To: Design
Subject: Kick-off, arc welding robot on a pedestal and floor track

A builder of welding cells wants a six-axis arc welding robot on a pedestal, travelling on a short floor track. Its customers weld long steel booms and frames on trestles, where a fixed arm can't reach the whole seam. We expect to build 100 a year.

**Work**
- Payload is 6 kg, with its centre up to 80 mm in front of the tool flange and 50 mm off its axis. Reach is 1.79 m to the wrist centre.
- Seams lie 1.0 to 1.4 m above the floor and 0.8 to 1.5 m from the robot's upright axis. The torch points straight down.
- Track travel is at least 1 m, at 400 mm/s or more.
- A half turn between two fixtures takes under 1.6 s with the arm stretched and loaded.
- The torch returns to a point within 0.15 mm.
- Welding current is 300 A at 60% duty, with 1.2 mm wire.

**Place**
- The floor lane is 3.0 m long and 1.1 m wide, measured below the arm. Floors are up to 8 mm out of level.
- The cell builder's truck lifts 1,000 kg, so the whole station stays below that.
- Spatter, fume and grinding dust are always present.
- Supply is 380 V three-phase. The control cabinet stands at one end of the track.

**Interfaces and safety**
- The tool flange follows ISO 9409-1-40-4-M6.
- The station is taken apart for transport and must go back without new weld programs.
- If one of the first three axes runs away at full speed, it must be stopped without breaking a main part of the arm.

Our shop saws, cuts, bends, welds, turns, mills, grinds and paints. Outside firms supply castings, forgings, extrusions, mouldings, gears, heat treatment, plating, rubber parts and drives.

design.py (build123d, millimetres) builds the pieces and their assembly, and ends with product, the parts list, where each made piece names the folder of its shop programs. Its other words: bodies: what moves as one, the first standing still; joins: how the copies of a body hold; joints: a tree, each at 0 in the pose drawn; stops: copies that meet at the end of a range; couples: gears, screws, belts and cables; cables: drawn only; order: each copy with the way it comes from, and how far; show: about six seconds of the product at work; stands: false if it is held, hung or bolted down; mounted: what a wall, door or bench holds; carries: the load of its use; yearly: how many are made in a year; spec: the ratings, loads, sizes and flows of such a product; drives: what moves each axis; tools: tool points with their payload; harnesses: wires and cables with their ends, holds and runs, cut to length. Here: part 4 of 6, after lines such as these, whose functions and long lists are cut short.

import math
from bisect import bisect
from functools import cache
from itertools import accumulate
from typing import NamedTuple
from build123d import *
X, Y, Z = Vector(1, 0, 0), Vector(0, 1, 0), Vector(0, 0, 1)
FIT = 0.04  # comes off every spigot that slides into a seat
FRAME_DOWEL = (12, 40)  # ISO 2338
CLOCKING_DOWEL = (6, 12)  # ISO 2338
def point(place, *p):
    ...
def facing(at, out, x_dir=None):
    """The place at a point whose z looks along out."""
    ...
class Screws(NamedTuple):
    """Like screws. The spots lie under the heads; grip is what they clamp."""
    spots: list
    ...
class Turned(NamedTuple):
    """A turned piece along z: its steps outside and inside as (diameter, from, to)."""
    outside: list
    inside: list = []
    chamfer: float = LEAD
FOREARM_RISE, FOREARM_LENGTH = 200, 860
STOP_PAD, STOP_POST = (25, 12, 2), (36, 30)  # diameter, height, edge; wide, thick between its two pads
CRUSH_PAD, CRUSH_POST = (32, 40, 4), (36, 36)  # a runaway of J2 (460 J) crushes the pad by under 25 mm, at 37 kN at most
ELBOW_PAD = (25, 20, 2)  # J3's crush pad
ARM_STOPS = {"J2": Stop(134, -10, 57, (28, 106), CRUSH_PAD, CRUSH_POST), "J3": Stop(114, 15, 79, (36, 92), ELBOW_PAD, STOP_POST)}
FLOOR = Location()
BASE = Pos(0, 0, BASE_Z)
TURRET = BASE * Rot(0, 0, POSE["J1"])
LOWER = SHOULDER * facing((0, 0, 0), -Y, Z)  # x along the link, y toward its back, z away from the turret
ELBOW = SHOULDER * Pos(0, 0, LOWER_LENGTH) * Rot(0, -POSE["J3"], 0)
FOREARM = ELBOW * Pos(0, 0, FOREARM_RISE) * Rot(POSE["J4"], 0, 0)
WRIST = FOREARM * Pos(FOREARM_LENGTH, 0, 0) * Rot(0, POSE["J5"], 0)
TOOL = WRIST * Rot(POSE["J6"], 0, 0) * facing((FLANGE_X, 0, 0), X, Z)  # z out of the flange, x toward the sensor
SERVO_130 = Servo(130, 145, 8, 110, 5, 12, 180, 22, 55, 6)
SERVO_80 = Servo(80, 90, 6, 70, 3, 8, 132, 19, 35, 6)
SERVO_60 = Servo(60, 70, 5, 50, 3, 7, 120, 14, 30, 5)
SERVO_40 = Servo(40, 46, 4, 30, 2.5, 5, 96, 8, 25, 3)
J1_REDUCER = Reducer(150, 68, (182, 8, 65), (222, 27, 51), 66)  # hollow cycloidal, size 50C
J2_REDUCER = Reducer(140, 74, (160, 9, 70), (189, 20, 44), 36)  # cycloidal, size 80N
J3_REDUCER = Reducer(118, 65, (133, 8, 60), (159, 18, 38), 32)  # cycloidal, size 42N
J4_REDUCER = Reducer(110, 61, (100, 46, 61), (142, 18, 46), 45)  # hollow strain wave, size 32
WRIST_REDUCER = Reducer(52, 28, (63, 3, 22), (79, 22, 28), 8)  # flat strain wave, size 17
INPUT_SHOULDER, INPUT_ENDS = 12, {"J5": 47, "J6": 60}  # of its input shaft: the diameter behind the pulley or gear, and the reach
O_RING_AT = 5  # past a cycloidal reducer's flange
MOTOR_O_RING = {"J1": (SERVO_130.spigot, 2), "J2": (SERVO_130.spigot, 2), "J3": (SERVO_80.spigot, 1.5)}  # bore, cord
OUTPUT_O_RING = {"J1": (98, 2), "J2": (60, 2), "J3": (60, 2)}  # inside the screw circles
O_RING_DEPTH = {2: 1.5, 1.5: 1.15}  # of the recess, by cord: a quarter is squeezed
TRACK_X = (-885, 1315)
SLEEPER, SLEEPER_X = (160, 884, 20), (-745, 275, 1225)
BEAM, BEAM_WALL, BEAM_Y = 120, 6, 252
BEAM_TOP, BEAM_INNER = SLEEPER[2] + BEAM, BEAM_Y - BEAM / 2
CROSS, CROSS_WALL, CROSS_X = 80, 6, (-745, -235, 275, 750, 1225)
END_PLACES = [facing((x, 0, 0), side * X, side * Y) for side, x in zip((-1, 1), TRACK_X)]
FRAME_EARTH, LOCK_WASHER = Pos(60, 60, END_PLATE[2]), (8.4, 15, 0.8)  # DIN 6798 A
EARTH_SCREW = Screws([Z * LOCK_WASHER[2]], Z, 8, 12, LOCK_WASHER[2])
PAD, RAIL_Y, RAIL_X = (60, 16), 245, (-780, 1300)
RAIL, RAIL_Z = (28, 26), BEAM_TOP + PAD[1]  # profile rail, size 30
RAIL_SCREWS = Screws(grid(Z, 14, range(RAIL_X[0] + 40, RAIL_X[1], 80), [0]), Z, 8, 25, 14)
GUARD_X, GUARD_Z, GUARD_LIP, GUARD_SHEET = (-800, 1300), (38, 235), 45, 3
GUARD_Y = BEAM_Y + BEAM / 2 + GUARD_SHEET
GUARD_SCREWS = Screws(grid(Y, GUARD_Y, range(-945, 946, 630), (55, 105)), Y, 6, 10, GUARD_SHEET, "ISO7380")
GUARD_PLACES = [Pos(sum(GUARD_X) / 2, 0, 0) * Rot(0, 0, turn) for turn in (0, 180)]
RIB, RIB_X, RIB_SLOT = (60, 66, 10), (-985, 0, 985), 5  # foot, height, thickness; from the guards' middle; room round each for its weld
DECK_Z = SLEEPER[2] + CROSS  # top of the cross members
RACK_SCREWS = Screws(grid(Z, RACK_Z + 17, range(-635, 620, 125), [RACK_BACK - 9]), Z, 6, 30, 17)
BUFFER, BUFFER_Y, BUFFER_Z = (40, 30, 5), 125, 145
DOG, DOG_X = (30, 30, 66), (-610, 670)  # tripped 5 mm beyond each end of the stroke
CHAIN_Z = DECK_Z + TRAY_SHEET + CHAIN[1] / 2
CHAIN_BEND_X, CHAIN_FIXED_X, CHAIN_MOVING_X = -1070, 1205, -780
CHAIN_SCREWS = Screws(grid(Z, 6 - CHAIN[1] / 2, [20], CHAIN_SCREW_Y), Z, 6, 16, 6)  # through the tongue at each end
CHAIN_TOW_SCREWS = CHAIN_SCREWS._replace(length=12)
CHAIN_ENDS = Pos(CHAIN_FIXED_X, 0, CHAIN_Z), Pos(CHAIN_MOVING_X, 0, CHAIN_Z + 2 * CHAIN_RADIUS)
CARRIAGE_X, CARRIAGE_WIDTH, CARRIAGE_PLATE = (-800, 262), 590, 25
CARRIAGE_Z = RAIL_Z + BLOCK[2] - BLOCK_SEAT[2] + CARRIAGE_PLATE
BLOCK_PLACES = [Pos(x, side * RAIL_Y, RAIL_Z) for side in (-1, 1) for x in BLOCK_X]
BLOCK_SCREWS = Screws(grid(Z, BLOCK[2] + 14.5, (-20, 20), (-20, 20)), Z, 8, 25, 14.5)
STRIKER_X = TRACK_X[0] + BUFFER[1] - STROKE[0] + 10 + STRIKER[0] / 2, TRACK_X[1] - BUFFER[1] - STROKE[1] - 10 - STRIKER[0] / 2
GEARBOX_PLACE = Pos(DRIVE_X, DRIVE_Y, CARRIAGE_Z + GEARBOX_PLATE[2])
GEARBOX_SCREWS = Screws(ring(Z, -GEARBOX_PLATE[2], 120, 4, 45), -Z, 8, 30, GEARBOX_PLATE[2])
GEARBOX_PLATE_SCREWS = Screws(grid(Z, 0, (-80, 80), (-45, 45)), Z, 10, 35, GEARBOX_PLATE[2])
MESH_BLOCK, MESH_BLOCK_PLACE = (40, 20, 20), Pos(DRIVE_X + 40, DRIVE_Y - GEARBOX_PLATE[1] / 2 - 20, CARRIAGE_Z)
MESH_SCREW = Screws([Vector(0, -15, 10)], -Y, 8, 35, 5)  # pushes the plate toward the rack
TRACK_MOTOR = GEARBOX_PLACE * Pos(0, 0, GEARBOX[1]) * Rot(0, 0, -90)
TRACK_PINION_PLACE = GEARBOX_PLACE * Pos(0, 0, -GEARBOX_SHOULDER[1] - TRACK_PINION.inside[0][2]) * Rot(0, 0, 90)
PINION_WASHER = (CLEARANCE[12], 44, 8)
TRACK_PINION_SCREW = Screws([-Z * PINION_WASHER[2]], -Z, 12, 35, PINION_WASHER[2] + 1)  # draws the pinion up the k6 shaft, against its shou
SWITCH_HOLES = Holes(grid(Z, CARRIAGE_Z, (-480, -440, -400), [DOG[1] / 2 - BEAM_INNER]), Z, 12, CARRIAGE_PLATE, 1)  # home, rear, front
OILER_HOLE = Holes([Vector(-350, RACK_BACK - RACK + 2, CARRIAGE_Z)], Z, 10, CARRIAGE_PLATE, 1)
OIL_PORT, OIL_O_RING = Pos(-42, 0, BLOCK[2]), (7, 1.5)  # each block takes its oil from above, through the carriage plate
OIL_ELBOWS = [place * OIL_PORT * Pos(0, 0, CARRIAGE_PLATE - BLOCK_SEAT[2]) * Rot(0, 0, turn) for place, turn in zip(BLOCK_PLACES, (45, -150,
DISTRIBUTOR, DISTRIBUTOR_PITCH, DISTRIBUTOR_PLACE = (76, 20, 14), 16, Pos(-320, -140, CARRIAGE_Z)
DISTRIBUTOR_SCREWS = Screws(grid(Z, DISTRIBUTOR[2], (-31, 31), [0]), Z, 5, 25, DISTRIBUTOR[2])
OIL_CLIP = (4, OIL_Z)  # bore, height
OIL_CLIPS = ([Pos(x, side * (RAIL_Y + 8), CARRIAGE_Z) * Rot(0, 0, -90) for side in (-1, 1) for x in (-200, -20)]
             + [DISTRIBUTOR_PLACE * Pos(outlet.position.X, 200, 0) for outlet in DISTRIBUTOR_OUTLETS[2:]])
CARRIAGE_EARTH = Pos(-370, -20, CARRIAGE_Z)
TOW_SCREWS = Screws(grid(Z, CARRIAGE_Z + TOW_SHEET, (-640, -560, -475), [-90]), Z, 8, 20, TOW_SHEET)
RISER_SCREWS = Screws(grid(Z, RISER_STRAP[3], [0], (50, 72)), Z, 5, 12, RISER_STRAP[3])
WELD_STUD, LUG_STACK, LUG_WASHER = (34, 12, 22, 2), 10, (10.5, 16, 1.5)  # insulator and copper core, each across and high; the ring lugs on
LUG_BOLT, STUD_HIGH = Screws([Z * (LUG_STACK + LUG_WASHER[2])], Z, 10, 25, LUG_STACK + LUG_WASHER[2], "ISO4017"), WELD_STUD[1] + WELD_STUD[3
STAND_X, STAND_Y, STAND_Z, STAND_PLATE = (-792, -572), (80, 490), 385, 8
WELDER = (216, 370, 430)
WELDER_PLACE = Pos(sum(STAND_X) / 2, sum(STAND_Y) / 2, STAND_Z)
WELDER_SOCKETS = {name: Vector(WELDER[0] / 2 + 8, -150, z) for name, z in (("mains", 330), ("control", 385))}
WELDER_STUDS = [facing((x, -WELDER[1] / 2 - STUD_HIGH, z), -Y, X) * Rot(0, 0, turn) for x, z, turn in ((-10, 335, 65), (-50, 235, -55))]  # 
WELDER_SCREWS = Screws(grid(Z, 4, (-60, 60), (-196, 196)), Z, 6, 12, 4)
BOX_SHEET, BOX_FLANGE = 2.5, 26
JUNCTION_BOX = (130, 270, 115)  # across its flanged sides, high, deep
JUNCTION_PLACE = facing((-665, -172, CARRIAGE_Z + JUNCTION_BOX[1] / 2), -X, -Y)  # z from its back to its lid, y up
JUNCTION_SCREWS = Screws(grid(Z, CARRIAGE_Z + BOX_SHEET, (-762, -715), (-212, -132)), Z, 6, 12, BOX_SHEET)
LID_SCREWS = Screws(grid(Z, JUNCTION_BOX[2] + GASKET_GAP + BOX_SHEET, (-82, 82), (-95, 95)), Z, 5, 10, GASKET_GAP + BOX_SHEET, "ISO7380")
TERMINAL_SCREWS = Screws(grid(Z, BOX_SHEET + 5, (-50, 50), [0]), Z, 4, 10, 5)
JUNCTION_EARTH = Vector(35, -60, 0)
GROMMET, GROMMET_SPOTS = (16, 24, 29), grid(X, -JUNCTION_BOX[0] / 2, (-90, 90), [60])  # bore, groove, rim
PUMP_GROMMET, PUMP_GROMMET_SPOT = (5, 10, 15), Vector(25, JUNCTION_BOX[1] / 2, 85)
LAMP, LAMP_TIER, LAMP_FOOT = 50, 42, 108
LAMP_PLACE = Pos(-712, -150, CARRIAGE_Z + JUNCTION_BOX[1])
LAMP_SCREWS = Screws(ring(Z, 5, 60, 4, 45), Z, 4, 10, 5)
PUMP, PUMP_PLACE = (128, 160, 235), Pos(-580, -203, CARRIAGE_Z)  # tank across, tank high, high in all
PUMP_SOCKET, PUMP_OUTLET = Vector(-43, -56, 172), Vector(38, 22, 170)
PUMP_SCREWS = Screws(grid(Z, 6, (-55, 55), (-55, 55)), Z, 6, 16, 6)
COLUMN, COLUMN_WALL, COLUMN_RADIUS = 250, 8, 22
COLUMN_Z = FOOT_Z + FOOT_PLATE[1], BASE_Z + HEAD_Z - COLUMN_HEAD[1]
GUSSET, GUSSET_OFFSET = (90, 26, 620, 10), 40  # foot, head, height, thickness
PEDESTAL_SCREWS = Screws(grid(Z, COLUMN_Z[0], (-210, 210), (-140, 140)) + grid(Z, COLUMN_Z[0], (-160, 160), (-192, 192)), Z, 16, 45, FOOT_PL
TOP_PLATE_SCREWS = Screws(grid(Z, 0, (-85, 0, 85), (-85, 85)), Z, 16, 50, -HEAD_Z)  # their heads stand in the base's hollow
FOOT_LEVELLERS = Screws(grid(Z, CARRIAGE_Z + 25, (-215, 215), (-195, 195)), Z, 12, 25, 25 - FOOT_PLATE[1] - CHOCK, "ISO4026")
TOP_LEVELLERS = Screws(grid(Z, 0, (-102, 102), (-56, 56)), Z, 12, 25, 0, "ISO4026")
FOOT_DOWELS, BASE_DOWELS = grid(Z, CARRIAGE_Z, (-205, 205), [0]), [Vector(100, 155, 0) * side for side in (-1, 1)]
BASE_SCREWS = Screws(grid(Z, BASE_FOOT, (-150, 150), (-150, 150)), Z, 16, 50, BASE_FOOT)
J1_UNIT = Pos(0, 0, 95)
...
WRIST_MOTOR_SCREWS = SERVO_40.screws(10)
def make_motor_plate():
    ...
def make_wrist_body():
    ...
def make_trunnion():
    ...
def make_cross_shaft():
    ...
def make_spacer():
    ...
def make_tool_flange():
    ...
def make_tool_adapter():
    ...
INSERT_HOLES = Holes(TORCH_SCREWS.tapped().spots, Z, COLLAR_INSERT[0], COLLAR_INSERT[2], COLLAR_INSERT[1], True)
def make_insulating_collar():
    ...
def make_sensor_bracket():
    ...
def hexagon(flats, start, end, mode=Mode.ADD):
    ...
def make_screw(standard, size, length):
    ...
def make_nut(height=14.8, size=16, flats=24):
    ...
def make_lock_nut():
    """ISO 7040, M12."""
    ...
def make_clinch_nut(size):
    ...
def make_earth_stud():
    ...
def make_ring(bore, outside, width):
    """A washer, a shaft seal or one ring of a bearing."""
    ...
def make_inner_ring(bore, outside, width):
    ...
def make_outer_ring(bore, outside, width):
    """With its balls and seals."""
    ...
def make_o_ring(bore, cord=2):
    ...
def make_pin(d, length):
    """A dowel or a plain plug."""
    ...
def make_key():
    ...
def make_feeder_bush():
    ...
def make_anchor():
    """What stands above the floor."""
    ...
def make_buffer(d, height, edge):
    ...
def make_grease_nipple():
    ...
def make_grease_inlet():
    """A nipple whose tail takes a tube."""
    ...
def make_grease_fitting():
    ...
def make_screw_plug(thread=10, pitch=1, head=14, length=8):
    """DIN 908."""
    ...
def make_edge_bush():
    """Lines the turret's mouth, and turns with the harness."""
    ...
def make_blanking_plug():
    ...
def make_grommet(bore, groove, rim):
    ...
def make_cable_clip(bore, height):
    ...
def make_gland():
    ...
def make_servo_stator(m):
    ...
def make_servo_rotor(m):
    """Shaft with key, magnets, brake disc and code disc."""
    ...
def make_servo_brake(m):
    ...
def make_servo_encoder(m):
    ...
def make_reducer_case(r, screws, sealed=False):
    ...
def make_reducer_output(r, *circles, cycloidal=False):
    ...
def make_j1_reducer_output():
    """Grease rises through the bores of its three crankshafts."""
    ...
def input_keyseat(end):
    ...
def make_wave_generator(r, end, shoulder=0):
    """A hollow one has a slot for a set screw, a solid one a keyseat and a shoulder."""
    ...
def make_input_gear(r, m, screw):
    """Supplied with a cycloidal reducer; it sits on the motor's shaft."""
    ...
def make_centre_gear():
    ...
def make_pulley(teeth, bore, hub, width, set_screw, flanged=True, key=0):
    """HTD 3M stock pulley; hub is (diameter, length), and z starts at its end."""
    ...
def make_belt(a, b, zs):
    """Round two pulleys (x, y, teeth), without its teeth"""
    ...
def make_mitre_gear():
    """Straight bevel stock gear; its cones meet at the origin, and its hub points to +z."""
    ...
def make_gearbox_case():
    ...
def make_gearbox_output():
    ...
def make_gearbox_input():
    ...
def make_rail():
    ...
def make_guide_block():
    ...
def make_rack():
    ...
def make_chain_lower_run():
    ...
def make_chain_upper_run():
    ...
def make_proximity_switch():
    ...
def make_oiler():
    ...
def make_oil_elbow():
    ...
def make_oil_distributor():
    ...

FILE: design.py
def make_oil_pump():
    d, tank, high = PUMP
    with BuildPart() as pump:
        plate(oblong(across(d), across(d), 8), 0, PUMP_SCREWS.grip)
        add(spun([(0, 6), (d / 2 - 14, 6), (d / 2 + 2, 40, 30), (d / 2 + 2, tank, 16), (0, tank)]))
        plate(oblong((-55, 30), (-48, 40), 12), tank, high)
        boss((30, 10, high - 36), X, 38, 18)  # gauge
        boss((-20, -48, high - 36), -Y, 30, 14)  # filler
        boss(PUMP_SOCKET, Y, 12, 12)
        boss(PUMP_OUTLET, -X, 9, 10)
        machine(PUMP_SCREWS.clearance())
    return pump.part


def make_lamp_foot():
    with BuildPart() as foot:
        add(spun([(0, 0), (35, 0), (35, 5), (21, 5), (21, 50), (11, 58), (11, LAMP_FOOT - 24), (LAMP / 2 - 3, LAMP_FOOT - 16), (LAMP / 2 - 3, LAMP_FOOT), (0, LAMP_FOOT)]))
        machine(LAMP_SCREWS.clearance())
    return foot.part


def make_lamp_tier():
    with BuildPart() as tier:
        turn(Turned([(LAMP, 0, LAMP_TIER)], chamfer=2))
    return tier.part


def make_terminal_strip():
    with BuildPart() as strip:
        block(across(112), across(20), (BOX_SHEET, BOX_SHEET + 5))
        block(across(90), across(40), (BOX_SHEET, BOX_SHEET + 36))
        with Locations((0, 0, BOX_SHEET + 36)), GridLocations(7, 24, 12, 2):
            Cylinder(2.2, 8, mode=Mode.SUBTRACT)
        machine(TERMINAL_SCREWS.clearance())
    return strip.part


def make_welding_source():
    wide, long, high = WELDER
    with BuildPart() as source:
        extrude(Plane.XZ * oblong(across(wide), (0, high), 10), long / 2, both=True)
        block(across(150), across(long + 40), (0, WELDER_SCREWS.grip))
        with Locations(*[(0, y, z) for y in across(long) for z in range(50, 150, 16)]):
            Box(150, 6, 6, mode=Mode.SUBTRACT)  # louvres
        for y in (-130, 130):
            extrude(Plane.XZ.offset(y) * folded([(-70, high - 1), (-70, high + 40), (70, high + 40), (70, high - 1)], 8), 12, both=True)  # handles
        for mouth in WELDER_SOCKETS.values():
            boss(mouth, -X, 32, 10)
        for stud in WELDER_STUDS:
            weld_stud(stud)
        machine(WELDER_SCREWS.clearance(), LUG_BOLT.at(*WELDER_STUDS).tapped())
    return source.part


def make_socket(name):
    (wide, high), long = SOCKET, SOCKET_LENGTHS[name]
    with BuildPart() as housing:
        plate(oblong(across(wide), across(long + 20), 4), -4, 0)
        plate(oblong(across(wide), across(long), 4), -high, -4)
        plate(oblong(across(SOCKET_CUTOUT - 1), across(long - 14), 2), 0, 10)
        machine(SOCKET_SCREWS[name].clearance())
    return housing.part


def make_power_plug():
    """The hood on socket X1; its gland has a hole for each cable."""
    wide, high = SOCKET
    with BuildPart() as hood:
        plate(oblong(across(wide), across(SOCKET_LENGTHS["X1"]), 4), -high - HOOD, -high)
        fillet(hood.faces().sort_by(Axis.Z)[0].edges(), 3)
        with Locations(facing(HOOD_GLAND, X)):
            disc(42, 0, 23)
    return hood.part


def make_gas_union():
    with BuildPart() as union:
        turn(Turned([(16, -16, 14)]))
        hexagon(22, -6, 0)
    return union.part


TERMINAL_THREAD = LUG_BOLT.at(TERMINAL_STUDS[0]).tapped(2 * STUD_HIGH + BOX_SHEET)


def make_weld_terminal():
    """A copper core with a bolt at each end, in an insulating body that goes through the box's floor."""
    _, high, core, _ = WELD_STUD
    with BuildPart() as terminal:
        weld_stud(TERMINAL_STUDS[0])
        plate(terminal_section(), -BOX_SHEET - high, 0)
        disc(core, -BOX_SHEET - STUD_HIGH, 0)
        machine(TERMINAL_THREAD)
    return terminal.part


def make_weld_terminal_nut():
    insulator, high, _, _ = WELD_STUD
    with BuildPart() as nut:
        add(make_nut(4, WELD_TERMINAL[0], 36))
        add(make_ring(WELD_TERMINAL[0], insulator, high))
    return nut.part


def make_terminal_boot():
    """Goes over the leads first, and is pulled over bolt and lugs when they are tight."""
    insulator, _, _, proud = WELD_STUD
    r, top = (insulator - 1) / 2, LUG_BOLT.grip + 9  # it is stretched by 3%
    with BuildPart() as boot:
        add(spun([(r, -proud - 8), (r + 3, -proud - 8), (r + 3, top + 3, 5), (0, top + 3), (0, top), (r, top, 2)]))
        block((5, insulator), across(2 * insulator), (-proud, top - 4), Mode.SUBTRACT)
    return boot.part


def make_spool_hub():
    with BuildPart() as hub:
        turn(Turned([(12, -22, 0), (70, 0, 40 - SPOOL[1] / 2), (SPOOL[2] - 0.5, 40 - SPOOL[1] / 2, 39 + SPOOL[1] / 2), (36, 39 + SPOOL[1] / 2, 84)]))
    return hub.part


def make_spool():
    d, wide, bore = SPOOL
    with BuildPart() as spool:
        turn(Turned([(d, -wide / 2, 4 - wide / 2), (d - 24, 4 - wide / 2, wide / 2 - 4), (d, wide / 2 - 4, wide / 2)], [(bore, *across(wide))]))
    return spool.part


def make_feeder_motor():
    xs, _, (top, _) = FEEDER_CASE
    with BuildPart() as motor:
        plate(oblong((-108, 144), across(120), 10), 0, FEEDER_BASE)
        plate(oblong((xs[0], 70), (-62, 34), 10), FEEDER_BASE, top)
        with Locations(facing((xs[0], -6, 42), -X)):
            add(spun([(0, 0), (32, 0), (32, 82, 6), (0, 82)]))
        for mouth, d in zip(FEEDER_SOCKETS, (20, 14)):
            boss(mouth, -Y, d, 12)
        machine(FEEDER_SCREWS.clearance()._replace(d=FEEDER_BUSH.outside[0][0] + 0.2))
    return motor.part


def make_feeder_case():
    xs, ys, zs = FEEDER_CASE
    with BuildPart() as case:
        block(xs, ys, zs)
        fillet(case.edges().filter_by(Axis.Y), 8)
        extrude(Plane.XZ.offset(-ys[0]) * oblong((xs[0] + 40, xs[1] - 35), (zs[1] - 34, zs[1] - 18), 4), 2, dir=Y, mode=Mode.SUBTRACT)  # window over the rolls
        for mouth, d in zip(FEEDER_INLETS, (12, 14)):
            boss(mouth, X, d, 14)
        weld_stud(FEEDER_STUD)
        machine(LUG_BOLT.at(FEEDER_STUD).tapped())
        boss(FEEDER_HOSE_MOUTHS[0], -X, 10, 10)
    return case.part


def make_feeder_head():
    """Roll plate with pressure knob and torch socket."""
    back = FEEDER_CASE[0][1]
    with BuildPart() as head:
        extrude(Plane.XZ * rounded([(back, FEEDER_SCREWS.grip), (back + 34, FEEDER_SCREWS.grip), (back + 50, 40, 8), (back + 50, 84, 8), (back + 14, 128, 8), (back, 128)]), 30, both=True)
        boss(FEEDER_OUTLET, -X, 40, 40)
        boss(FEEDER_HOSE_MOUTHS[1], -Z, 10, 10)
        boss((back + 20, -30, 96), -Y, 30, 24)
        boss((back + 9, 0, 126), Z, 16, 34)
    return head.part


def make_torch_plug():
    d, length = TORCH_PLUG
    with BuildPart() as plug:
        turn(Turned([(d + 6, 0, 22), (d - 3, 22, 70), (d, 70, length)], chamfer=1))
    return plug.part


MOUNT_SPLIT = MOUNT[2] - MOUNT_PLATE
MOUNT_ACCESS = MOUNT_SCREWS.clearance(MOUNT[2] - MOUNT[1] - MOUNT_SCREWS.grip)


def make_collision_mount():
    """The housing; its spring and switch stay undrawn."""
    d, start, _ = MOUNT
    rim = MOUNT_SPLIT - MOUNT_GAP
    with BuildPart() as mount:
        turn(Turned([(30 - FIT, start - 2.5, start), (d - 3, start, start + 6), (d, start + 6, rim)]))
        disc(52, rim - 24, rim - 6, Mode.SUBTRACT)
        disc(36, rim - 6, rim, Mode.SUBTRACT)
        boss(MOUNT_SOCKET, Y, 8, 8)
        machine(MOUNT_ACCESS)
    return mount.part


def make_collision_plate():
    """The mount's tool side. The spring holds its collar on the housing's lip; a crash tips it off, and opens the switch."""
    lip = MOUNT_SPLIT - MOUNT_GAP - 6
    with BuildPart() as head:
        turn(Turned([(48, lip - 6, lip), (30, lip, MOUNT_SPLIT), (MOUNT[0], MOUNT_SPLIT, MOUNT[2])]))
        machine(MOUNT_ACCESS, COLLAR_SCREWS.tapped(MOUNT_PLATE), seat(FLOOR, COLLAR_SPIGOT[0], MOUNT[2] - COLLAR_SPIGOT[1] - 1, MOUNT[2]), pin_holes(COLLAR_PINS[:1], Z))
    return head.part


def make_torch_body():
    with BuildPart() as torch:
        turn(Turned([(TORCH_SPIGOT[0] - FIT, TORCH[1] - TORCH_SPIGOT[1], TORCH[1]), TORCH], chamfer=1))
        boss(TORCH_INLET, X, 24, 36)
        boss(SENSOR_SOCKETS[1], Y, 8, 8)
        boss(CRASH_SOCKET, Y, 8, 8)
        machine(TORCH_SCREWS.clearance(TORCH[2] - TORCH[1] - TORCH_SCREWS.grip), BRACKET_SCREWS.tapped(), pin_holes(COLLAR_PINS[1:], -Z), pin_holes(BRACKET_PINS, Z))
    return torch.part


def make_torch_nozzle():
    """Gas nozzle round the contact tip."""
    start, end = TORCH[2], TORCH_TIP.Z
    with BuildPart() as nozzle:
        add(spun([(0.6, start), (11, start), (11, end - 14), (8, end), (7, end), (9.5, end - 14), (9.5, start + 6), (3, start + 6), (3, end - 2), (0.6, end - 1)]))
    return nozzle.part


def make_seam_sensor():
    long, wide, high = SENSOR
    top = TORCH[2] - high
    with BuildPart() as sensor:
        plate(Pos(SENSOR_X, 0) * oblong(across(long), across(wide), 4), top, TORCH[2])
        with Locations((SENSOR_X + 8, 0, 0)):
            add(spun([(0, top - 140), (6, top - 140), (7, top - 118), (15, top - 112), (15, top - 48), (11, top - 44), (11, top), (0, top)]))  # the laser, which shines down through the case
            disc(20, TORCH[2], TORCH[2] + 12)  # camera hood
        boss(SENSOR_SOCKETS[0], Y, 8, 8)
        machine(SENSOR_SCREWS.tapped(), pin_holes(SENSOR_PINS, Z))
    return sensor.part


# ================================================================ places of the drive trains, and every screw
INPUT_GEAR_SCREWS = {"J2": Screws([Vector(0, 0, -104)], -Z, 6, 65, 104 - SERVO_130.shaft_length), "J3": Screws([Vector(0, 0, -74)], -Z, 6, 55, 74 - SERVO_80.shaft_length)}
J4_MOTOR_SET, J4_PULLEY_SET = Screws([Vector(0, 15, 7)], Y, 4, 8, 0, "ISO4026"), Screws([Vector(0, J4_PULLEY_HUB[0] / 2, 4.5)], Y, 5, 8, 0, "ISO4026")
WRIST_PULLEY_SET = Screws([Vector(0, 8, 3.4)], Y, 3, 4, 0, "ISO4026")
MOTORS = {"Track": (SERVO_130, TRACK_MOTOR, "carriage"), "J1": (SERVO_130, TURRET * J1_MOTOR, "turret"), "J2": (SERVO_130, TURRET * J2_MOTOR, "turret"),
          "J3": (SERVO_80, ELBOW * J3_MOTOR, "elbow"), "J4": (SERVO_60, ELBOW * J4_MOTOR, "elbow"),
          "J5": (SERVO_40, FOREARM * WRIST_MOTOR[-1], "forearm"), "J6": (SERVO_40, FOREARM * WRIST_MOTOR[1], "forearm")}
UNITS = {"J1": (TURRET * J1_UNIT, BASE * J1_UNIT), "J2": (TURRET * J2_UNIT, LOWER * J2_OUTPUT), "J3": (ELBOW * J3_UNIT, LOWER * J3_OUTPUT),  # case, output
         "J4": (ELBOW * J4_UNIT, ELBOW * J4_UNIT), "J5": (FOREARM * FORK_TIP * J5_UNIT, WRIST * J5_UNIT), "J6": (WRIST * J6_UNIT, WRIST * J6_UNIT)}
J4_LINE, CROSS_LINE = ELBOW * J4_AXIS, WRIST * CROSS_AXIS
J4_MOTOR_PULLEY, J4_TUBE_PULLEY = MOTORS["J4"][1] * facing((0, 0, -6), -Z, X), J4_LINE * facing((0, 0, 48), -Z, -X)
MITRE_PLACES = [CROSS_LINE * Rot(0, 0, 180 / MITRE.teeth), WRIST * WRIST_AXIS]
KEYSEATS = [(MITRE_PLACES[0], k) for k in CROSS_KEYSEATS] + [(UNITS[axis][0], input_keyseat(reach)) for axis, reach in INPUT_ENDS.items()]
WRIST_BELT_PLACES = {side: FOREARM * facing((FOREARM_LENGTH, side * WRIST_PULLEY_Y, 0), side * Y, X) for side in (-1, 1)}
ON_WRIST_MOTOR = facing((0, 0, BAY_Y - WRIST_PULLEY_Y), -Z, X)
WRIST_PULLEYS = [MOTORS["J5"][1] * ON_WRIST_MOTOR, WRIST_BELT_PLACES[-1], MOTORS["J6"][1] * ON_WRIST_MOTOR, MITRE_PLACES[0] * Pos(0, 0, WRIST_PULLEY_Y)]
ARM_PADS = {axis: pad_places(LOWER * STOP_POSTS[stop], stop.post[1]) for axis, stop in ARM_STOPS.items()}
PAD_PLACES = {"Stop pad": pad_places(BASE * WAIST_STOP_PLACE * WAIST_STOP_POST, STOP_POST[1]), "Crush pad": ARM_PADS["J2"], "Elbow crush pad": ARM_PADS["J3"]}
BONDS = {"Earth screw": END_PLACES[1] * FRAME_EARTH, "Carriage earth screw": CARRIAGE_EARTH, "Base earth screw": BASE * BASE_EARTH, "Arm earth screw": LOWER * LOWER_EARTH}
SLEEPERS = [Pos(x, 0, 0) for x in SLEEPER_X]
CONNECTOR = BASE * CONNECTOR_PLACE
EARTH_PLACES, EARTH_SEAT = [*(CONNECTOR * Pos(s) for s in EARTH_STUDS), JUNCTION_PLACE * Pos(JUNCTION_EARTH)], BOX_SHEET + EARTH_STUD_WASHER[2]
FEED_THROUGH = CONNECTOR * WELD_TERMINAL_PLACE
WELD_STUDS = {"Plus": WELDER_PLACE * WELDER_STUDS[0], "Minus": WELDER_PLACE * WELDER_STUDS[1], "Outer": FEED_THROUGH * TERMINAL_STUDS[0], "Inner": FEED_THROUGH * TERMINAL_STUDS[1],
              "Feeder": ELBOW * FEEDER * FEEDER_STUD}

# Socket head screws are class 12.9, button and countersunk heads 10.9, hexagon heads 8.8; all but the jack, levelling, earth and lug screws go in with threadlocker.
SCREWS = {  # name: the screws in the product's frame, and the body that they ride on
    "Jack screw": (JACK_SCREWS.at(*SLEEPERS), "frame"),
    **{name: (EARTH_SCREW.at(place), body) for (name, place), body in zip(BONDS.items(), ("frame", "carriage", "carriage", "lower arm"))},
    **{f"{name} lug bolt": (LUG_BOLT.at(stud), "elbow" if name == "Feeder" else "carriage") for name, stud in WELD_STUDS.items()},
    "Rail screw": (RAIL_SCREWS.at(*[Pos(0, y, RAIL_Z) for y in (-RAIL_Y, RAIL_Y)]), "frame"),
    "Rack screw": (RACK_SCREWS, "frame"),
    "Guard screw right": (GUARD_SCREWS.at(GUARD_PLACES[1]), "frame"),

    "Guard screw left": (GUARD_SCREWS.at(GUARD_PLACES[0]), "frame"),
    "Chain anchor screw": (CHAIN_SCREWS.at(CHAIN_ENDS[0]), "frame"),
    "Chain tow screw": (CHAIN_TOW_SCREWS.at(CHAIN_ENDS[1]), "carriage"),
    "Block screw": (BLOCK_SCREWS.at(*BLOCK_PLACES), "carriage"),
    "Gearbox screw": (GEARBOX_SCREWS.at(GEARBOX_PLACE), "carriage"),
    "Gearbox plate screw": (GEARBOX_PLATE_SCREWS.at(GEARBOX_PLACE), "carriage"),
    "Mesh screw": (MESH_SCREW.at(MESH_BLOCK_PLACE), "carriage"),
    "Track motor screw": (SERVO_130.screws(25).at(TRACK_MOTOR), "carriage"),
    "Track pinion screw": (TRACK_PINION_SCREW.at(TRACK_PINION_PLACE), "track pinion"),
    "Tow bracket screw": (TOW_SCREWS, "carriage"),
    "Lower strap screw": (RISER_SCREWS.at(RISER_PLACES[0]), "carriage"),
    "Upper strap screw": (RISER_SCREWS.at(RISER_PLACES[1]), "carriage"),
    "Distributor screw": (DISTRIBUTOR_SCREWS.at(DISTRIBUTOR_PLACE), "carriage"),
    "Source screw": (WELDER_SCREWS.at(WELDER_PLACE), "carriage"),
    "Junction box screw": (JUNCTION_SCREWS, "carriage"),
    "Lid screw": (LID_SCREWS.at(JUNCTION_PLACE), "carriage"),
    "Terminal screw": (TERMINAL_SCREWS.at(JUNCTION_PLACE), "carriage"),
    "Lamp screw": (LAMP_SCREWS.at(LAMP_PLACE), "carriage"),
    "Pump screw": (PUMP_SCREWS.at(PUMP_PLACE), "carriage"),
    "Pedestal bolt": (PEDESTAL_SCREWS, "carriage"),
    "Foot levelling screw": (FOOT_LEVELLERS, "carriage"),
    "Top levelling screw": (TOP_LEVELLERS.at(BASE), "carriage"),
    "Top plate screw": (TOP_PLATE_SCREWS.at(BASE), "carriage"),
    "Hanger screw": (HANGER_SCREWS.at(BASE), "carriage"),
    "Base screw": (BASE_SCREWS.at(BASE), "carriage"),
    "Connector box screw": (CONNECTOR_SCREWS.at(CONNECTOR), "carriage"),
    "Socket screw": (PANEL_SCREWS.at(CONNECTOR), "carriage"),
    "Board screw": (BOARD_SCREWS.at(CONNECTOR * BOARD_PLACE), "carriage"),
    "Hatch screw": (HATCH_SCREWS.at(CONNECTOR * BOARD_PLACE), "carriage"),
    "Waist tube screw": (WAIST_TUBE_SCREWS.at(BASE * WAIST_TUBE_PLACE), "carriage"),
    "J1 output screw": (J1_OUTPUT_SCREWS.at(UNITS["J1"][1]), "carriage"),
    "J1 case screw": (J1_CASE_SCREWS.at(UNITS["J1"][0]), "turret"),
    "J1 motor screw": (SERVO_130.screws(25).at(MOTORS["J1"][1]), "turret"),
    "J1 pinion screw": (J1_PINION_SET.at(TURRET * J1_PINION_PLACE), "J1 rotor"),
    "Stop screw": (WAIST_STOP_SCREWS.at(BASE * WAIST_STOP_PLACE), "carriage"),
    "Cable plate screw": (CABLE_PLATE_SCREWS.at(TURRET), "turret"),
    "Spool bracket screw": (SPOOL_SCREWS.at(TURRET), "turret"),
    "Liner guide screw": (LINER_GUIDE_SCREWS.at(TURRET * LINER_GUIDE_PLACE), "turret"),
    "Liner clamp screw": (LINER_CLAMP.at(TURRET * LINER_GUIDE_PLACE), "turret"),
    "J2 case screw": (J2_CASE_SCREWS.at(UNITS["J2"][0]), "turret"),
    "J2 motor screw": (SERVO_130.screws(25).at(MOTORS["J2"][1]), "turret"),
    "J2 gear screw": (INPUT_GEAR_SCREWS["J2"].at(MOTORS["J2"][1]), "J2 rotor"),
    "J2 output screw": (J2_OUTPUT_SCREWS.at(UNITS["J2"][1]), "lower arm"),
    "J3 output screw": (J3_OUTPUT_SCREWS.at(UNITS["J3"][1]), "lower arm"),
    "Cap screw": (CAP_SCREWS.at(*[LOWER * p for p in CAP_PLACES]), "lower arm"),
    "Blanking screw": (LOWER_PLUGS.at(LOWER), "lower arm"),
    "J3 case screw": (J3_CASE_SCREWS.at(UNITS["J3"][0]), "elbow"),
    "J3 motor screw": (SERVO_80.screws(16).at(MOTORS["J3"][1]), "elbow"),
    "J3 gear screw": (INPUT_GEAR_SCREWS["J3"].at(MOTORS["J3"][1]), "J3 rotor"),
    "J4 case screw": (J4_CASE_SCREWS.at(UNITS["J4"][0]), "elbow"),
    "J4 motor screw": (J4_MOTOR_SCREWS.at(MOTORS["J4"][1]), "elbow"),
    "J4 plate screw": (J4_PLATE_SCREWS.at(MOTORS["J4"][1]), "elbow"),
    "Back plate screw": (BACK_PLATE_SCREWS.at(ELBOW), "elbow"),
    "Feeder plate screw": (FEEDER_PLATE_SCREWS.at(ELBOW), "elbow"),
    "Feeder screw": (FEEDER_SCREWS.at(ELBOW * FEEDER), "elbow"),
    "J4 motor pulley screw": (J4_MOTOR_SET.at(J4_MOTOR_PULLEY), "J4 rotor"),
    "J4 tube pulley screw": (J4_PULLEY_SET.at(J4_TUBE_PULLEY), "J4 input"),
    "Drive tube screw": (DRIVE_TUBE_SET.at(J4_LINE), "J4 input"),
    "J4 output screw": (J4_OUTPUT_SCREWS.at(UNITS["J4"][1]), "forearm"),
    "Forearm screw": (ROOT_SCREWS.at(FOREARM), "forearm"),
    "J5 motor screw": (WRIST_MOTOR_SCREWS.at(MOTORS["J5"][1]), "forearm"),
    "J6 motor screw": (WRIST_MOTOR_SCREWS.at(MOTORS["J6"][1]), "forearm"),
    "J5 plate screw": (MOTOR_PLATE_SCREWS.at(MOTORS["J5"][1]), "forearm"),
    "J6 plate screw": (MOTOR_PLATE_SCREWS.at(MOTORS["J6"][1]), "forearm"),
    "J5 case screw": (J5_CASE_SCREWS.at(UNITS["J5"][0]), "forearm"),
    "Right cover screw": (COVER_SCREWS[-1].at(FOREARM), "forearm"),
    "Left cover screw": (COVER_SCREWS[1].at(FOREARM), "forearm"),
    "J5 motor pulley screw": (WRIST_PULLEY_SET.at(WRIST_PULLEYS[0]), "J5 rotor"),
    "J5 input pulley screw": (WRIST_PULLEY_SET.at(WRIST_PULLEYS[1]), "J5 input"),
    "J6 motor pulley screw": (WRIST_PULLEY_SET.at(WRIST_PULLEYS[2]), "J6 rotor"),
    "Cross pulley screw": (WRIST_PULLEY_SET.at(WRIST_PULLEYS[3]), "cross shaft"),
    "Cross gear screw": (MITRE_SET.at(MITRE_PLACES[0]), "cross shaft"),
    "J6 gear screw": (MITRE_SET.at(MITRE_PLACES[1]), "J6 input"),
    "J5 output screw": (J5_OUTPUT_SCREWS.at(UNITS["J5"][1]), "wrist"),
    "J6 case screw": (J6_CASE_SCREWS.at(UNITS["J6"][0]), "wrist"),
    "Trunnion screw": (TRUNNION_SCREWS.at(CROSS_LINE), "wrist"),
    "J6 output screw": (J6_OUTPUT_SCREWS.at(UNITS["J6"][1]), "tool"),
    "Adapter screw": (ADAPTER_SCREWS.at(TOOL), "tool"),
    "Mount screw": (MOUNT_SCREWS.at(TOOL), "tool"),
    "Collar screw": (COLLAR_SCREWS.at(TOOL), "tool"),
    "Torch screw": (TORCH_SCREWS.at(TOOL), "tool"),
    "Bracket screw": (BRACKET_SCREWS.at(TOOL), "tool"),
    "Sensor screw": (SENSOR_SCREWS.at(TOOL), "tool"),
}


def screws(name):
    s = SCREWS[name][0]
    return [facing(p, s.out) * make_screw(s.standard, s.size, s.length) for p in s.spots]


def clinch_nuts(name):
    s = SCREWS[name][0]
    return [facing(p - s.out * (s.grip + BOX_SHEET), -s.out) * make_clinch_nut(s.size) for p in s.spots]


def in_recess(place, bore, cord):
    return place * Pos(0, 0, -O_RING_DEPTH[cord] / 2) * make_o_ring(bore, cord)


def copies(piece, places):
    return [place * piece for place in places]


if __name__ == "__main__":
    assembly = Compound(children=[
        *copies(make_sleeper(), SLEEPERS),  # Sleeper
        *copies(make_beam(), [BEAM_PLACE, Pos(0, -2 * BEAM_Y, 0) * BEAM_PLACE * Rot(180, 0, 0)]),  # Beam
        *copies(make_foot_rib(), [side * facing((x, GUARD_Y - GUARD_SHEET, SLEEPER[2]), X, Y) for side in GUARD_PLACES for x in RIB_X]),  # Foot rib
        *copies(make_cross_member(), [Pos(x, 0, DECK_Z - CROSS / 2) * Rot(0, 0, 90) for x in CROSS_X]),  # Cross member
        *copies(make_end_plate(), END_PLACES),  # End plate
        *copies(make_rail_pad(), [Pos(0, y, RAIL_Z) for y in (-RAIL_Y, RAIL_Y)]),  # Rail pad
        make_rack_ledge(),  # Rack ledge-1
        *copies(make_switch_dog(), [Pos(x, DOG[1] / 2 - BEAM_INNER, DECK_Z) for x in DOG_X]),  # Switch dog
        *copies(make_guard(), GUARD_PLACES),  # Guard
        make_chain_tray(),  # Chain tray-1
        *copies(make_rail(), [Pos(0, y, RAIL_Z) for y in (-RAIL_Y, RAIL_Y)]),  # Rail
        make_rack(),  # Rack-1
        *copies(make_ring(*LOCK_WASHER), BONDS.values()),  # Earth lock washer
        *copies(make_buffer(*BUFFER), [facing((x, y, BUFFER_Z), side * X) for side, x in zip((1, -1), TRACK_X) for y in (-BUFFER_Y, BUFFER_Y)]),  # Buffer
        *copies(make_anchor(), [p * Pos(s.X, s.Y, 0) for p in SLEEPERS for s in ANCHOR_HOLES.spots]),  # Anchor
        *copies(make_ring(17, 30, 3), [p * Pos(s) for p in SLEEPERS for s in ANCHOR_HOLES.spots]),  # Anchor washer
        *copies(make_nut(), [p * Pos(s + Z * 3) for p in SLEEPERS for s in ANCHOR_HOLES.spots]),  # Anchor nut
        *copies(make_nut(), [p * Pos(s.X, s.Y, SLEEPER[2]) for p in SLEEPERS for s in JACK_SCREWS.spots]),  # Jack nut
        Pos(CHAIN_BEND_X, 0, CHAIN_Z) * make_chain_lower_run(),  # Chain lower run-1
        Pos(CHAIN_BEND_X, 0, CHAIN_Z) * make_chain_upper_run(),  # Chain upper run-1
        *copies(make_guide_block(), BLOCK_PLACES),  # Guide block
        make_carriage_plate(),  # Carriage plate-1
        *copies(make_striker(), [Pos(x, y, CARRIAGE_Z - CARRIAGE_PLATE) for x in STRIKER_X for y in (-BUFFER_Y, BUFFER_Y)]),  # Striker
        make_tow_bracket(),  # Tow bracket-1
        *copies(make_riser_strap(), RISER_PLACES),  # Riser strap
        *copies(make_stand_leg(), [facing((x, 0, 0), X, Y) for x in (STAND_X[0] + 12, STAND_X[1] - 12 - STAND_PLATE)]),  # Stand leg
        make_stand_deck(),  # Stand deck-1
        WELDER_PLACE * make_welding_source(),  # Welding source-1
        GEARBOX_PLACE * make_gearbox_plate(),  # Gearbox plate-1
        MESH_BLOCK_PLACE * make_mesh_block(),  # Mesh block-1
        GEARBOX_PLACE * make_gearbox_case(),  # Gearbox case-1
        GEARBOX_PLACE * Rot(0, 0, 90) * make_gearbox_output(),  # Gearbox output-1
        TRACK_MOTOR * make_gearbox_input(),  # Gearbox input-1
        TRACK_PINION_PLACE * make_track_pinion(),  # Track pinion-1
        TRACK_PINION_PLACE * Pos(0, 0, -PINION_WASHER[2]) * make_pinion_washer(),  # Pinion washer-1
        JUNCTION_PLACE * make_junction_box(),  # Junction box-1
        JUNCTION_PLACE * make_junction_lid(),  # Junction lid-1
        JUNCTION_PLACE * make_lid_gasket(),  # Lid gasket-1
        *copies(make_sealant(JUNCTION_BOX), box_corners(JUNCTION_PLACE, JUNCTION_BOX)),  # Junction box sealant
        JUNCTION_PLACE * make_terminal_strip(),  # Terminal strip-1
        *copies(make_grommet(*GROMMET), [JUNCTION_PLACE * facing(s, -X) for s in GROMMET_SPOTS]),  # Grommet
        JUNCTION_PLACE * facing(PUMP_GROMMET_SPOT, Y) * make_grommet(*PUMP_GROMMET),  # Pump grommet-1
        LAMP_PLACE * make_lamp_foot(),  # Lamp foot-1
        LAMP_PLACE * Pos(0, 0, LAMP_FOOT) * make_lamp_tier(),  # Green lamp-1
        LAMP_PLACE * Pos(0, 0, LAMP_FOOT + LAMP_TIER) * make_lamp_tier(),  # Amber lamp-1
        LAMP_PLACE * Pos(0, 0, LAMP_FOOT + 2 * LAMP_TIER) * make_lamp_tier(),  # Red lamp-1
        PUMP_PLACE * make_oil_pump(),  # Oil pump-1
        Pos(OILER_HOLE.spots[0]) * make_oiler(),  # Rack oiler-1
        DISTRIBUTOR_PLACE * make_oil_distributor(),  # Oil distributor-1
        *copies(make_oil_elbow(), OIL_ELBOWS),  # Oil elbow
        *copies(make_cable_clip(*OIL_CLIP), OIL_CLIPS),  # Oil line clip
        *[in_recess(place * OIL_PORT, *OIL_O_RING) for place in BLOCK_PLACES],  # Block O-ring
        *copies(make_proximity_switch(), [Pos(s) for s in SWITCH_HOLES.spots]),  # Proximity switch
        make_foot_chock(),  # Foot chock-1
        make_foot_plate(),  # Foot plate-1
        *copies(make_pin(*FRAME_DOWEL), [Pos(s - Z * FRAME_DOWEL[1] / 2) for s in (*FOOT_DOWELS, *(point(BASE, s) for s in BASE_DOWELS))]),  # Frame dowel
        Pos(0, 0, sum(COLUMN_Z) / 2) * Rot(0, 90, 0) * make_column(),  # Column-1
        *copies(make_gusset(), [Rot(0, 0, a) * facing((COLUMN / 2, y, COLUMN_Z[0]), -Y, X) for a in range(0, 360, 90) for y in (-GUSSET_OFFSET, GUSSET_OFFSET)]),  # Gusset
        BASE * make_column_head(),  # Column head-1
        BASE * make_top_chock(),  # Top chock-1
        BASE * make_top_plate(),  # Top plate-1
        BASE * make_base(),  # Base-1
        BASE * WAIST_TUBE_PLACE * make_waist_tube(),  # Waist tube-1
        in_recess(BASE * WAIST_O_RING_PLACE, *WAIST_O_RING),  # Waist O-ring-1
        BASE * make_harness_hanger(),  # Harness hanger-1
        TURRET * Pos(0, 0, TURRET_TOP) * make_edge_bush(),  # Edge bush-1
        *copies(make_blanking_plug(), [BASE * Pos(s) for s in BASE_BOLTS.spots]),  # Deck plug
        BASE * J1_GREASE_INLET * make_grease_inlet(),  # Grease inlet-1
        BASE * J1_GREASE_PORT * make_grease_fitting(),  # Grease fitting-1
        BASE * WAIST_STOP_PLACE * make_waist_stop(),  # Waist stop-1
        *copies(make_buffer(*STOP_PAD), PAD_PLACES["Stop pad"]),  # Stop pad
        *copies(make_buffer(*CRUSH_PAD), PAD_PLACES["Crush pad"]),  # Crush pad
        *copies(make_buffer(*ELBOW_PAD), PAD_PLACES["Elbow crush pad"]),  # Elbow crush pad
        CONNECTOR * make_connector_box(),  # Connector box-1
        CONNECTOR * make_base_gasket(),  # Base gasket-1
        *copies(make_sealant(CONNECTOR_BOX), box_corners(CONNECTOR, CONNECTOR_BOX)),  # Connector box sealant
        CONNECTOR * SOCKET_PLACES["X1"] * make_socket("X1"),  # Power socket-1
        CONNECTOR * SOCKET_PLACES["X1"] * make_power_plug(),  # Power plug-1
        CONNECTOR * SOCKET_PLACES["X2"] * make_socket("X2"),  # Socket-1
        CONNECTOR * Pos(GAS_UNION) * make_gas_union(),  # Gas union-1
        CONNECTOR * Pos(GAS_UNION + Z * BOX_SHEET) * make_nut(8),  # Bulkhead nut-1
        FEED_THROUGH * make_weld_terminal(),  # Weld terminal-1
        FEED_THROUGH * facing((0, 0, -BOX_SHEET), -Z) * make_weld_terminal_nut(),  # Weld terminal nut-1
        *copies(make_ring(*LUG_WASHER), [stud * Pos(0, 0, LUG_STACK) for stud in WELD_STUDS.values()]),  # Lug washer
        *copies(make_terminal_boot(), WELD_STUDS.values()),  # Terminal boot
        *copies(make_earth_stud(), EARTH_PLACES),  # Earth stud
        *copies(make_ring(*EARTH_STUD_WASHER), [p * Pos(0, 0, BOX_SHEET) for p in EARTH_PLACES]),  # Earth stud washer
        *copies(make_nut(4.7, 5, 8), [p * Pos(0, 0, EARTH_SEAT + RING_LUG) for p in EARTH_PLACES]),  # Earth stud nut
        CONNECTOR * BOARD_PLACE * make_battery_hatch(),  # Battery hatch-1
        CONNECTOR * BOARD_PLACE * make_hatch_gasket(),  # Hatch gasket-1
        *copies(make_ring(3, STANDOFF_HOLES.d, STANDOFF), [CONNECTOR * BOARD_PLACE * Pos(s) for s in STANDOFF_HOLES.spots]),  # Standoff
        CONNECTOR * BOARD_PLACE * make_battery_board(),  # Battery board-1
        *copies(make_tie_post(), [BASE * BASE_POST, *(TURRET * p for p in TURRET_POSTS), LOWER * LOWER_POSTS[1], ELBOW * ELBOW_POSTS[0], TURRET * CABLE_PLATE_POSTS[0]]),  # Tie post
        FOREARM * FOREARM_POST * make_cable_clip(*CLIP),  # Cable clip-1
        *copies(make_long_tie_post(), [LOWER * LOWER_POSTS[0], ELBOW * ELBOW_POSTS[1]]),  # Long tie post
        UNITS["J1"][0] * make_reducer_case(J1_REDUCER, J1_CASE_SCREWS, True),  # J1 reducer case-1

        UNITS["J1"][1] * make_j1_reducer_output(),  # J1 reducer output-1
        UNITS["J1"][0] * Rot(0, 0, J1_MOTOR_ANGLE + 90 * J1_GEAR.teeth / CENTRE_GEAR.teeth) * make_centre_gear(),  # J1 reducer input-1
        UNITS["J1"][0] * Pos(0, 0, J1_REDUCER.flange[2] + O_RING_AT) * make_o_ring(J1_REDUCER.pilot[0] - 3),  # J1 O-ring-1
        in_recess(MOTORS["J1"][1], *MOTOR_O_RING["J1"]),  # J1 motor O-ring-1
        in_recess(UNITS["J1"][1], *OUTPUT_O_RING["J1"]),  # J1 output O-ring-1
        UNITS["J1"][0] * Pos(0, 0, GEAR_ROOM_TOP + 1) * make_inner_ring(*BEARING_6812),  # J1 bearing inner-1
        UNITS["J1"][0] * Pos(0, 0, GEAR_ROOM_TOP + 1) * make_outer_ring(*BEARING_6812),  # J1 bearing outer-1
        UNITS["J1"][0] * Pos(0, 0, GEAR_ROOM_TOP + 22 - WAIST_SEAL[2]) * make_ring(*WAIST_SEAL),  # J1 seal-1
        TURRET * J1_PINION_PLACE * make_j1_pinion(),  # J1 pinion-1
        TURRET * make_turret(),  # Turret-1
        TURRET * make_cable_plate(),  # Cable plate-1
        TURRET * make_spool_bracket(),  # Spool bracket-1
        TURRET * SPOOL_HUB_PLACE * make_spool_hub(),  # Spool hub-1
        TURRET * SPOOL_HUB_PLACE * facing((0, 0, -BRACKET_PLATE), -Z) * make_lock_nut(),  # Spool hub nut-1
        TURRET * facing(SPOOL_CENTRE, Y) * make_spool(),  # Wire spool-1
        TURRET * facing(SPOOL_CENTRE + Y * SPOOL[1] / 2, Y) * make_ring(36, 70, 14),  # Spool nut-1
        TURRET * LINER_GUIDE_PLACE * make_liner_guide(),  # Liner guide-1
        UNITS["J2"][0] * make_reducer_case(J2_REDUCER, J2_CASE_SCREWS, True),  # J2 reducer case-1
        UNITS["J2"][1] * make_reducer_output(J2_REDUCER, J2_OUTPUT_SCREWS, cycloidal=True),  # J2 reducer output-1
        MOTORS["J2"][1] * make_input_gear(J2_REDUCER, SERVO_130, INPUT_GEAR_SCREWS["J2"]),  # J2 reducer input-1
        UNITS["J2"][0] * Pos(0, 0, J2_REDUCER.flange[2] + O_RING_AT) * make_o_ring(J2_REDUCER.pilot[0] - 3),  # J2 O-ring-1
        in_recess(MOTORS["J2"][1], *MOTOR_O_RING["J2"]),  # J2 motor O-ring-1
        in_recess(UNITS["J2"][1], *OUTPUT_O_RING["J2"]),  # J2 output O-ring-1
        LOWER * make_lower_arm(),  # Lower arm-1
        LOWER * CAP_PLACES[0] * make_shoulder_cap(),  # Shoulder cap-1
        LOWER * CAP_PLACES[1] * make_elbow_cap(),  # Elbow cap-1
        *copies(make_grease_nipple(), [LOWER * p for p in CAP_PLACES]),  # Grease nipple
        *copies(make_screw_plug(), [TURRET * J1_VENT, TURRET * J2_VENT, ELBOW * J3_VENT]),  # Vent plug
        UNITS["J3"][0] * make_reducer_case(J3_REDUCER, J3_CASE_SCREWS, True),  # J3 reducer case-1
        UNITS["J3"][1] * make_reducer_output(J3_REDUCER, J3_OUTPUT_SCREWS, cycloidal=True),  # J3 reducer output-1
        MOTORS["J3"][1] * make_input_gear(J3_REDUCER, SERVO_80, INPUT_GEAR_SCREWS["J3"]),  # J3 reducer input-1
        UNITS["J3"][0] * Pos(0, 0, J3_REDUCER.flange[2] + O_RING_AT) * make_o_ring(J3_REDUCER.pilot[0] - 3),  # J3 O-ring-1
        in_recess(MOTORS["J3"][1], *MOTOR_O_RING["J3"]),  # J3 motor O-ring-1
        in_recess(UNITS["J3"][1], *OUTPUT_O_RING["J3"]),  # J3 output O-ring-1
        ELBOW * make_elbow_housing(),  # Elbow housing-1
        ELBOW * GLAND_PLACE * make_gland(),  # Conduit gland-1
        ELBOW * make_back_plate(),  # Back plate-1
        MOTORS["J4"][1] * make_j4_motor_plate(),  # J4 motor plate-1
        ELBOW * BELT_PORT * make_screw_plug(*BELT_PLUG),  # Belt plug-1
        UNITS["J4"][0] * make_reducer_case(J4_REDUCER, J4_CASE_SCREWS),  # J4 reducer case-1
        UNITS["J4"][1] * make_reducer_output(J4_REDUCER, J4_OUTPUT_SCREWS),  # J4 reducer output-1
        UNITS["J4"][0] * make_wave_generator(J4_REDUCER, 78),  # J4 reducer input-1
        J4_LINE * make_drive_tube(),  # Drive tube-1
        J4_LINE * Pos(0, 0, HOUSING_X[0] - BEARING_6809[2]) * make_inner_ring(*BEARING_6809),  # J4 bearing inner-1
        J4_LINE * Pos(0, 0, HOUSING_X[0] - BEARING_6809[2]) * make_outer_ring(*BEARING_6809),  # J4 bearing outer-1
        J4_LINE * Pos(0, 0, BACK_PLATE_X) * make_ring(*J4_SEAL),  # J4 seal-1
        J4_MOTOR_PULLEY * make_pulley(J4_TEETH[0], SERVO_60.shaft, (30, 13), 17, J4_MOTOR_SET, False, SERVO_60.key),  # J4 motor pulley-1
        J4_TUBE_PULLEY * make_pulley(J4_TEETH[1], J4_PULLEY_BORE, J4_PULLEY_HUB, 17, J4_PULLEY_SET),  # J4 tube pulley-1
        J4_LINE * make_belt((0, J4_CENTRES, J4_TEETH[0]), (0, 0, J4_TEETH[1]), J4_BELT),  # J4 belt-1
        J4_LINE * make_j4_flange(),  # J4 flange-1
        J4_LINE * make_j4_cable_tube(),  # J4 cable tube-1
        ELBOW * make_feeder_plate(),  # Feeder plate-1
        ELBOW * FEEDER * make_feeder_insulator(),  # Feeder insulator-1
        *copies(make_feeder_bush(), [ELBOW * FEEDER * Pos(s) for s in FEEDER_SCREWS.spots]),  # Feeder bush
        ELBOW * FEEDER * make_feeder_motor(),  # Feeder motor-1
        ELBOW * FEEDER * make_feeder_case(),  # Feeder case-1
        ELBOW * FEEDER * make_feeder_head(),  # Feeder head-1
        ELBOW * FEEDER * facing(FEEDER_OUTLET, X) * make_torch_plug(),  # Torch plug-1
        FOREARM * make_forearm(),  # Forearm-1
        FOREARM * make_right_cover(),  # Right cover-1
        FOREARM * make_left_cover(),  # Left cover-1
        *copies(make_blanking_plug(), [FOREARM * facing(holes.spots[-1], holes.out) for holes in FOREARM_BOLTS]),  # Cheek plug
        *copies(make_motor_plate(), [MOTORS["J5"][1], MOTORS["J6"][1]]),  # Motor plate
        *copies(make_pulley(WRIST_TEETH, SERVO_40.shaft, (15, 6), 10, WRIST_PULLEY_SET, key=SERVO_40.key), WRIST_PULLEYS),  # Wrist pulley
        WRIST_BELT_PLACES[-1] * make_belt((WRIST_MOTOR_X[-1] - FOREARM_LENGTH, WRIST_MOTOR_Z, WRIST_TEETH), (0, 0, WRIST_TEETH), WRIST_BELT),  # J5 belt-1
        WRIST_BELT_PLACES[1] * make_belt((WRIST_MOTOR_X[1] - FOREARM_LENGTH, -WRIST_MOTOR_Z, WRIST_TEETH), (0, 0, WRIST_TEETH), WRIST_BELT),  # J6 belt-1
        UNITS["J5"][0] * make_reducer_case(WRIST_REDUCER, J5_CASE_SCREWS),  # J5 reducer case-1
        UNITS["J5"][1] * make_reducer_output(WRIST_REDUCER, *WRIST_CIRCLES),  # J5 reducer output-1
        UNITS["J5"][0] * make_wave_generator(WRIST_REDUCER, INPUT_ENDS["J5"], WRIST_PULLEY_Y + J5_UNIT.position.Y),  # J5 reducer input-1
        WRIST * make_wrist_body(),  # Wrist body-1
        CROSS_LINE * make_trunnion(),  # Trunnion-1
        CROSS_LINE * Pos(0, 0, 51) * make_inner_ring(*BEARING_6811),  # J5 bearing inner-1
        CROSS_LINE * Pos(0, 0, 51) * make_outer_ring(*BEARING_6811),  # J5 bearing outer-1
        *copies(make_inner_ring(*BEARING_688), [CROSS_LINE * Pos(0, 0, start) for _, start, _ in CROSS_SHAFT.outside[1::2]]),  # Cross bearing inner
        *copies(make_outer_ring(*BEARING_688), [CROSS_LINE * Pos(0, 0, start) for _, start, _ in CROSS_SHAFT.outside[1::2]]),  # Cross bearing outer
        MITRE_PLACES[0] * make_cross_shaft(),  # Cross shaft-1
        *copies(make_key(), [shaft * facing(k.floor, k.out, Z) for shaft, k in KEYSEATS]),  # Key
        *copies(make_spacer(), [CROSS_LINE * Pos(0, 0, z) for z in (MITRE_BACK, WRIST_PULLEY_Y - 1)] + [MITRE_PLACES[1] * Pos(0, 0, MITRE_BACK)]),  # Spacer
        *copies(make_mitre_gear(), MITRE_PLACES),  # Mitre gear
        UNITS["J6"][0] * make_reducer_case(WRIST_REDUCER, J6_CASE_SCREWS),  # J6 reducer case-1
        UNITS["J6"][1] * make_reducer_output(WRIST_REDUCER, *WRIST_CIRCLES),  # J6 reducer output-1
        UNITS["J6"][0] * make_wave_generator(WRIST_REDUCER, INPUT_ENDS["J6"], J6_UNIT.position.X - MITRE_BACK - SPACER.outside[0][2]),  # J6 reducer input-1
        WRIST * WRIST_AXIS * Pos(0, 0, WRIST_X[1] - WRIST_SEAL[2]) * make_ring(*WRIST_SEAL),  # J6 seal-1
        TOOL * make_tool_flange(),  # Tool flange-1
        *copies(make_pin(*CLOCKING_DOWEL), [TOOL * Pos(DOWEL - Z * 6), J4_LINE * Pos(0, ROOT_DOWEL, ROOT_X[0] - 6)]),  # Dowel
        TOOL * make_tool_adapter(),  # Tool adapter-1
        TOOL * make_collision_mount(),  # Collision mount-1
        TOOL * make_collision_plate(),  # Collision plate-1
        TOOL * make_insulating_collar(),  # Insulating collar-1
        *copies(make_pin(*COLLAR_PLUG), [TOOL * Pos(s.X, s.Y, TORCH[1] - COLLAR_PLUG[1]) for s in COLLAR_SCREWS.spots]),  # Collar plug
        *copies(make_ring(TORCH_SCREWS.size, *COLLAR_INSERT[::2]), [TOOL * Pos(s - Z * COLLAR_INSERT[2]) for s in INSERT_HOLES.spots]),  # Collar insert
        *copies(make_pin(*TOOL_PIN), [TOOL * Pos(s - Z * TOOL_PIN[1] / 2) for s in COLLAR_PINS + BRACKET_PINS + SENSOR_PINS]),  # Tool pin
        TOOL * make_torch_body(),  # Torch body-1
        TOOL * make_torch_nozzle(),  # Torch nozzle-1
        TOOL * make_sensor_bracket(),  # Sensor bracket-1
        TOOL * make_seam_sensor(),  # Seam sensor-1
        MOTORS["Track"][1] * make_servo_stator(MOTORS["Track"][0]),  # Track stator-1
        MOTORS["Track"][1] * make_servo_rotor(MOTORS["Track"][0]),  # Track rotor-1
        MOTORS["Track"][1] * make_servo_brake(MOTORS["Track"][0]),  # Track brake-1
        MOTORS["Track"][1] * make_servo_encoder(MOTORS["Track"][0]),  # Track encoder-1
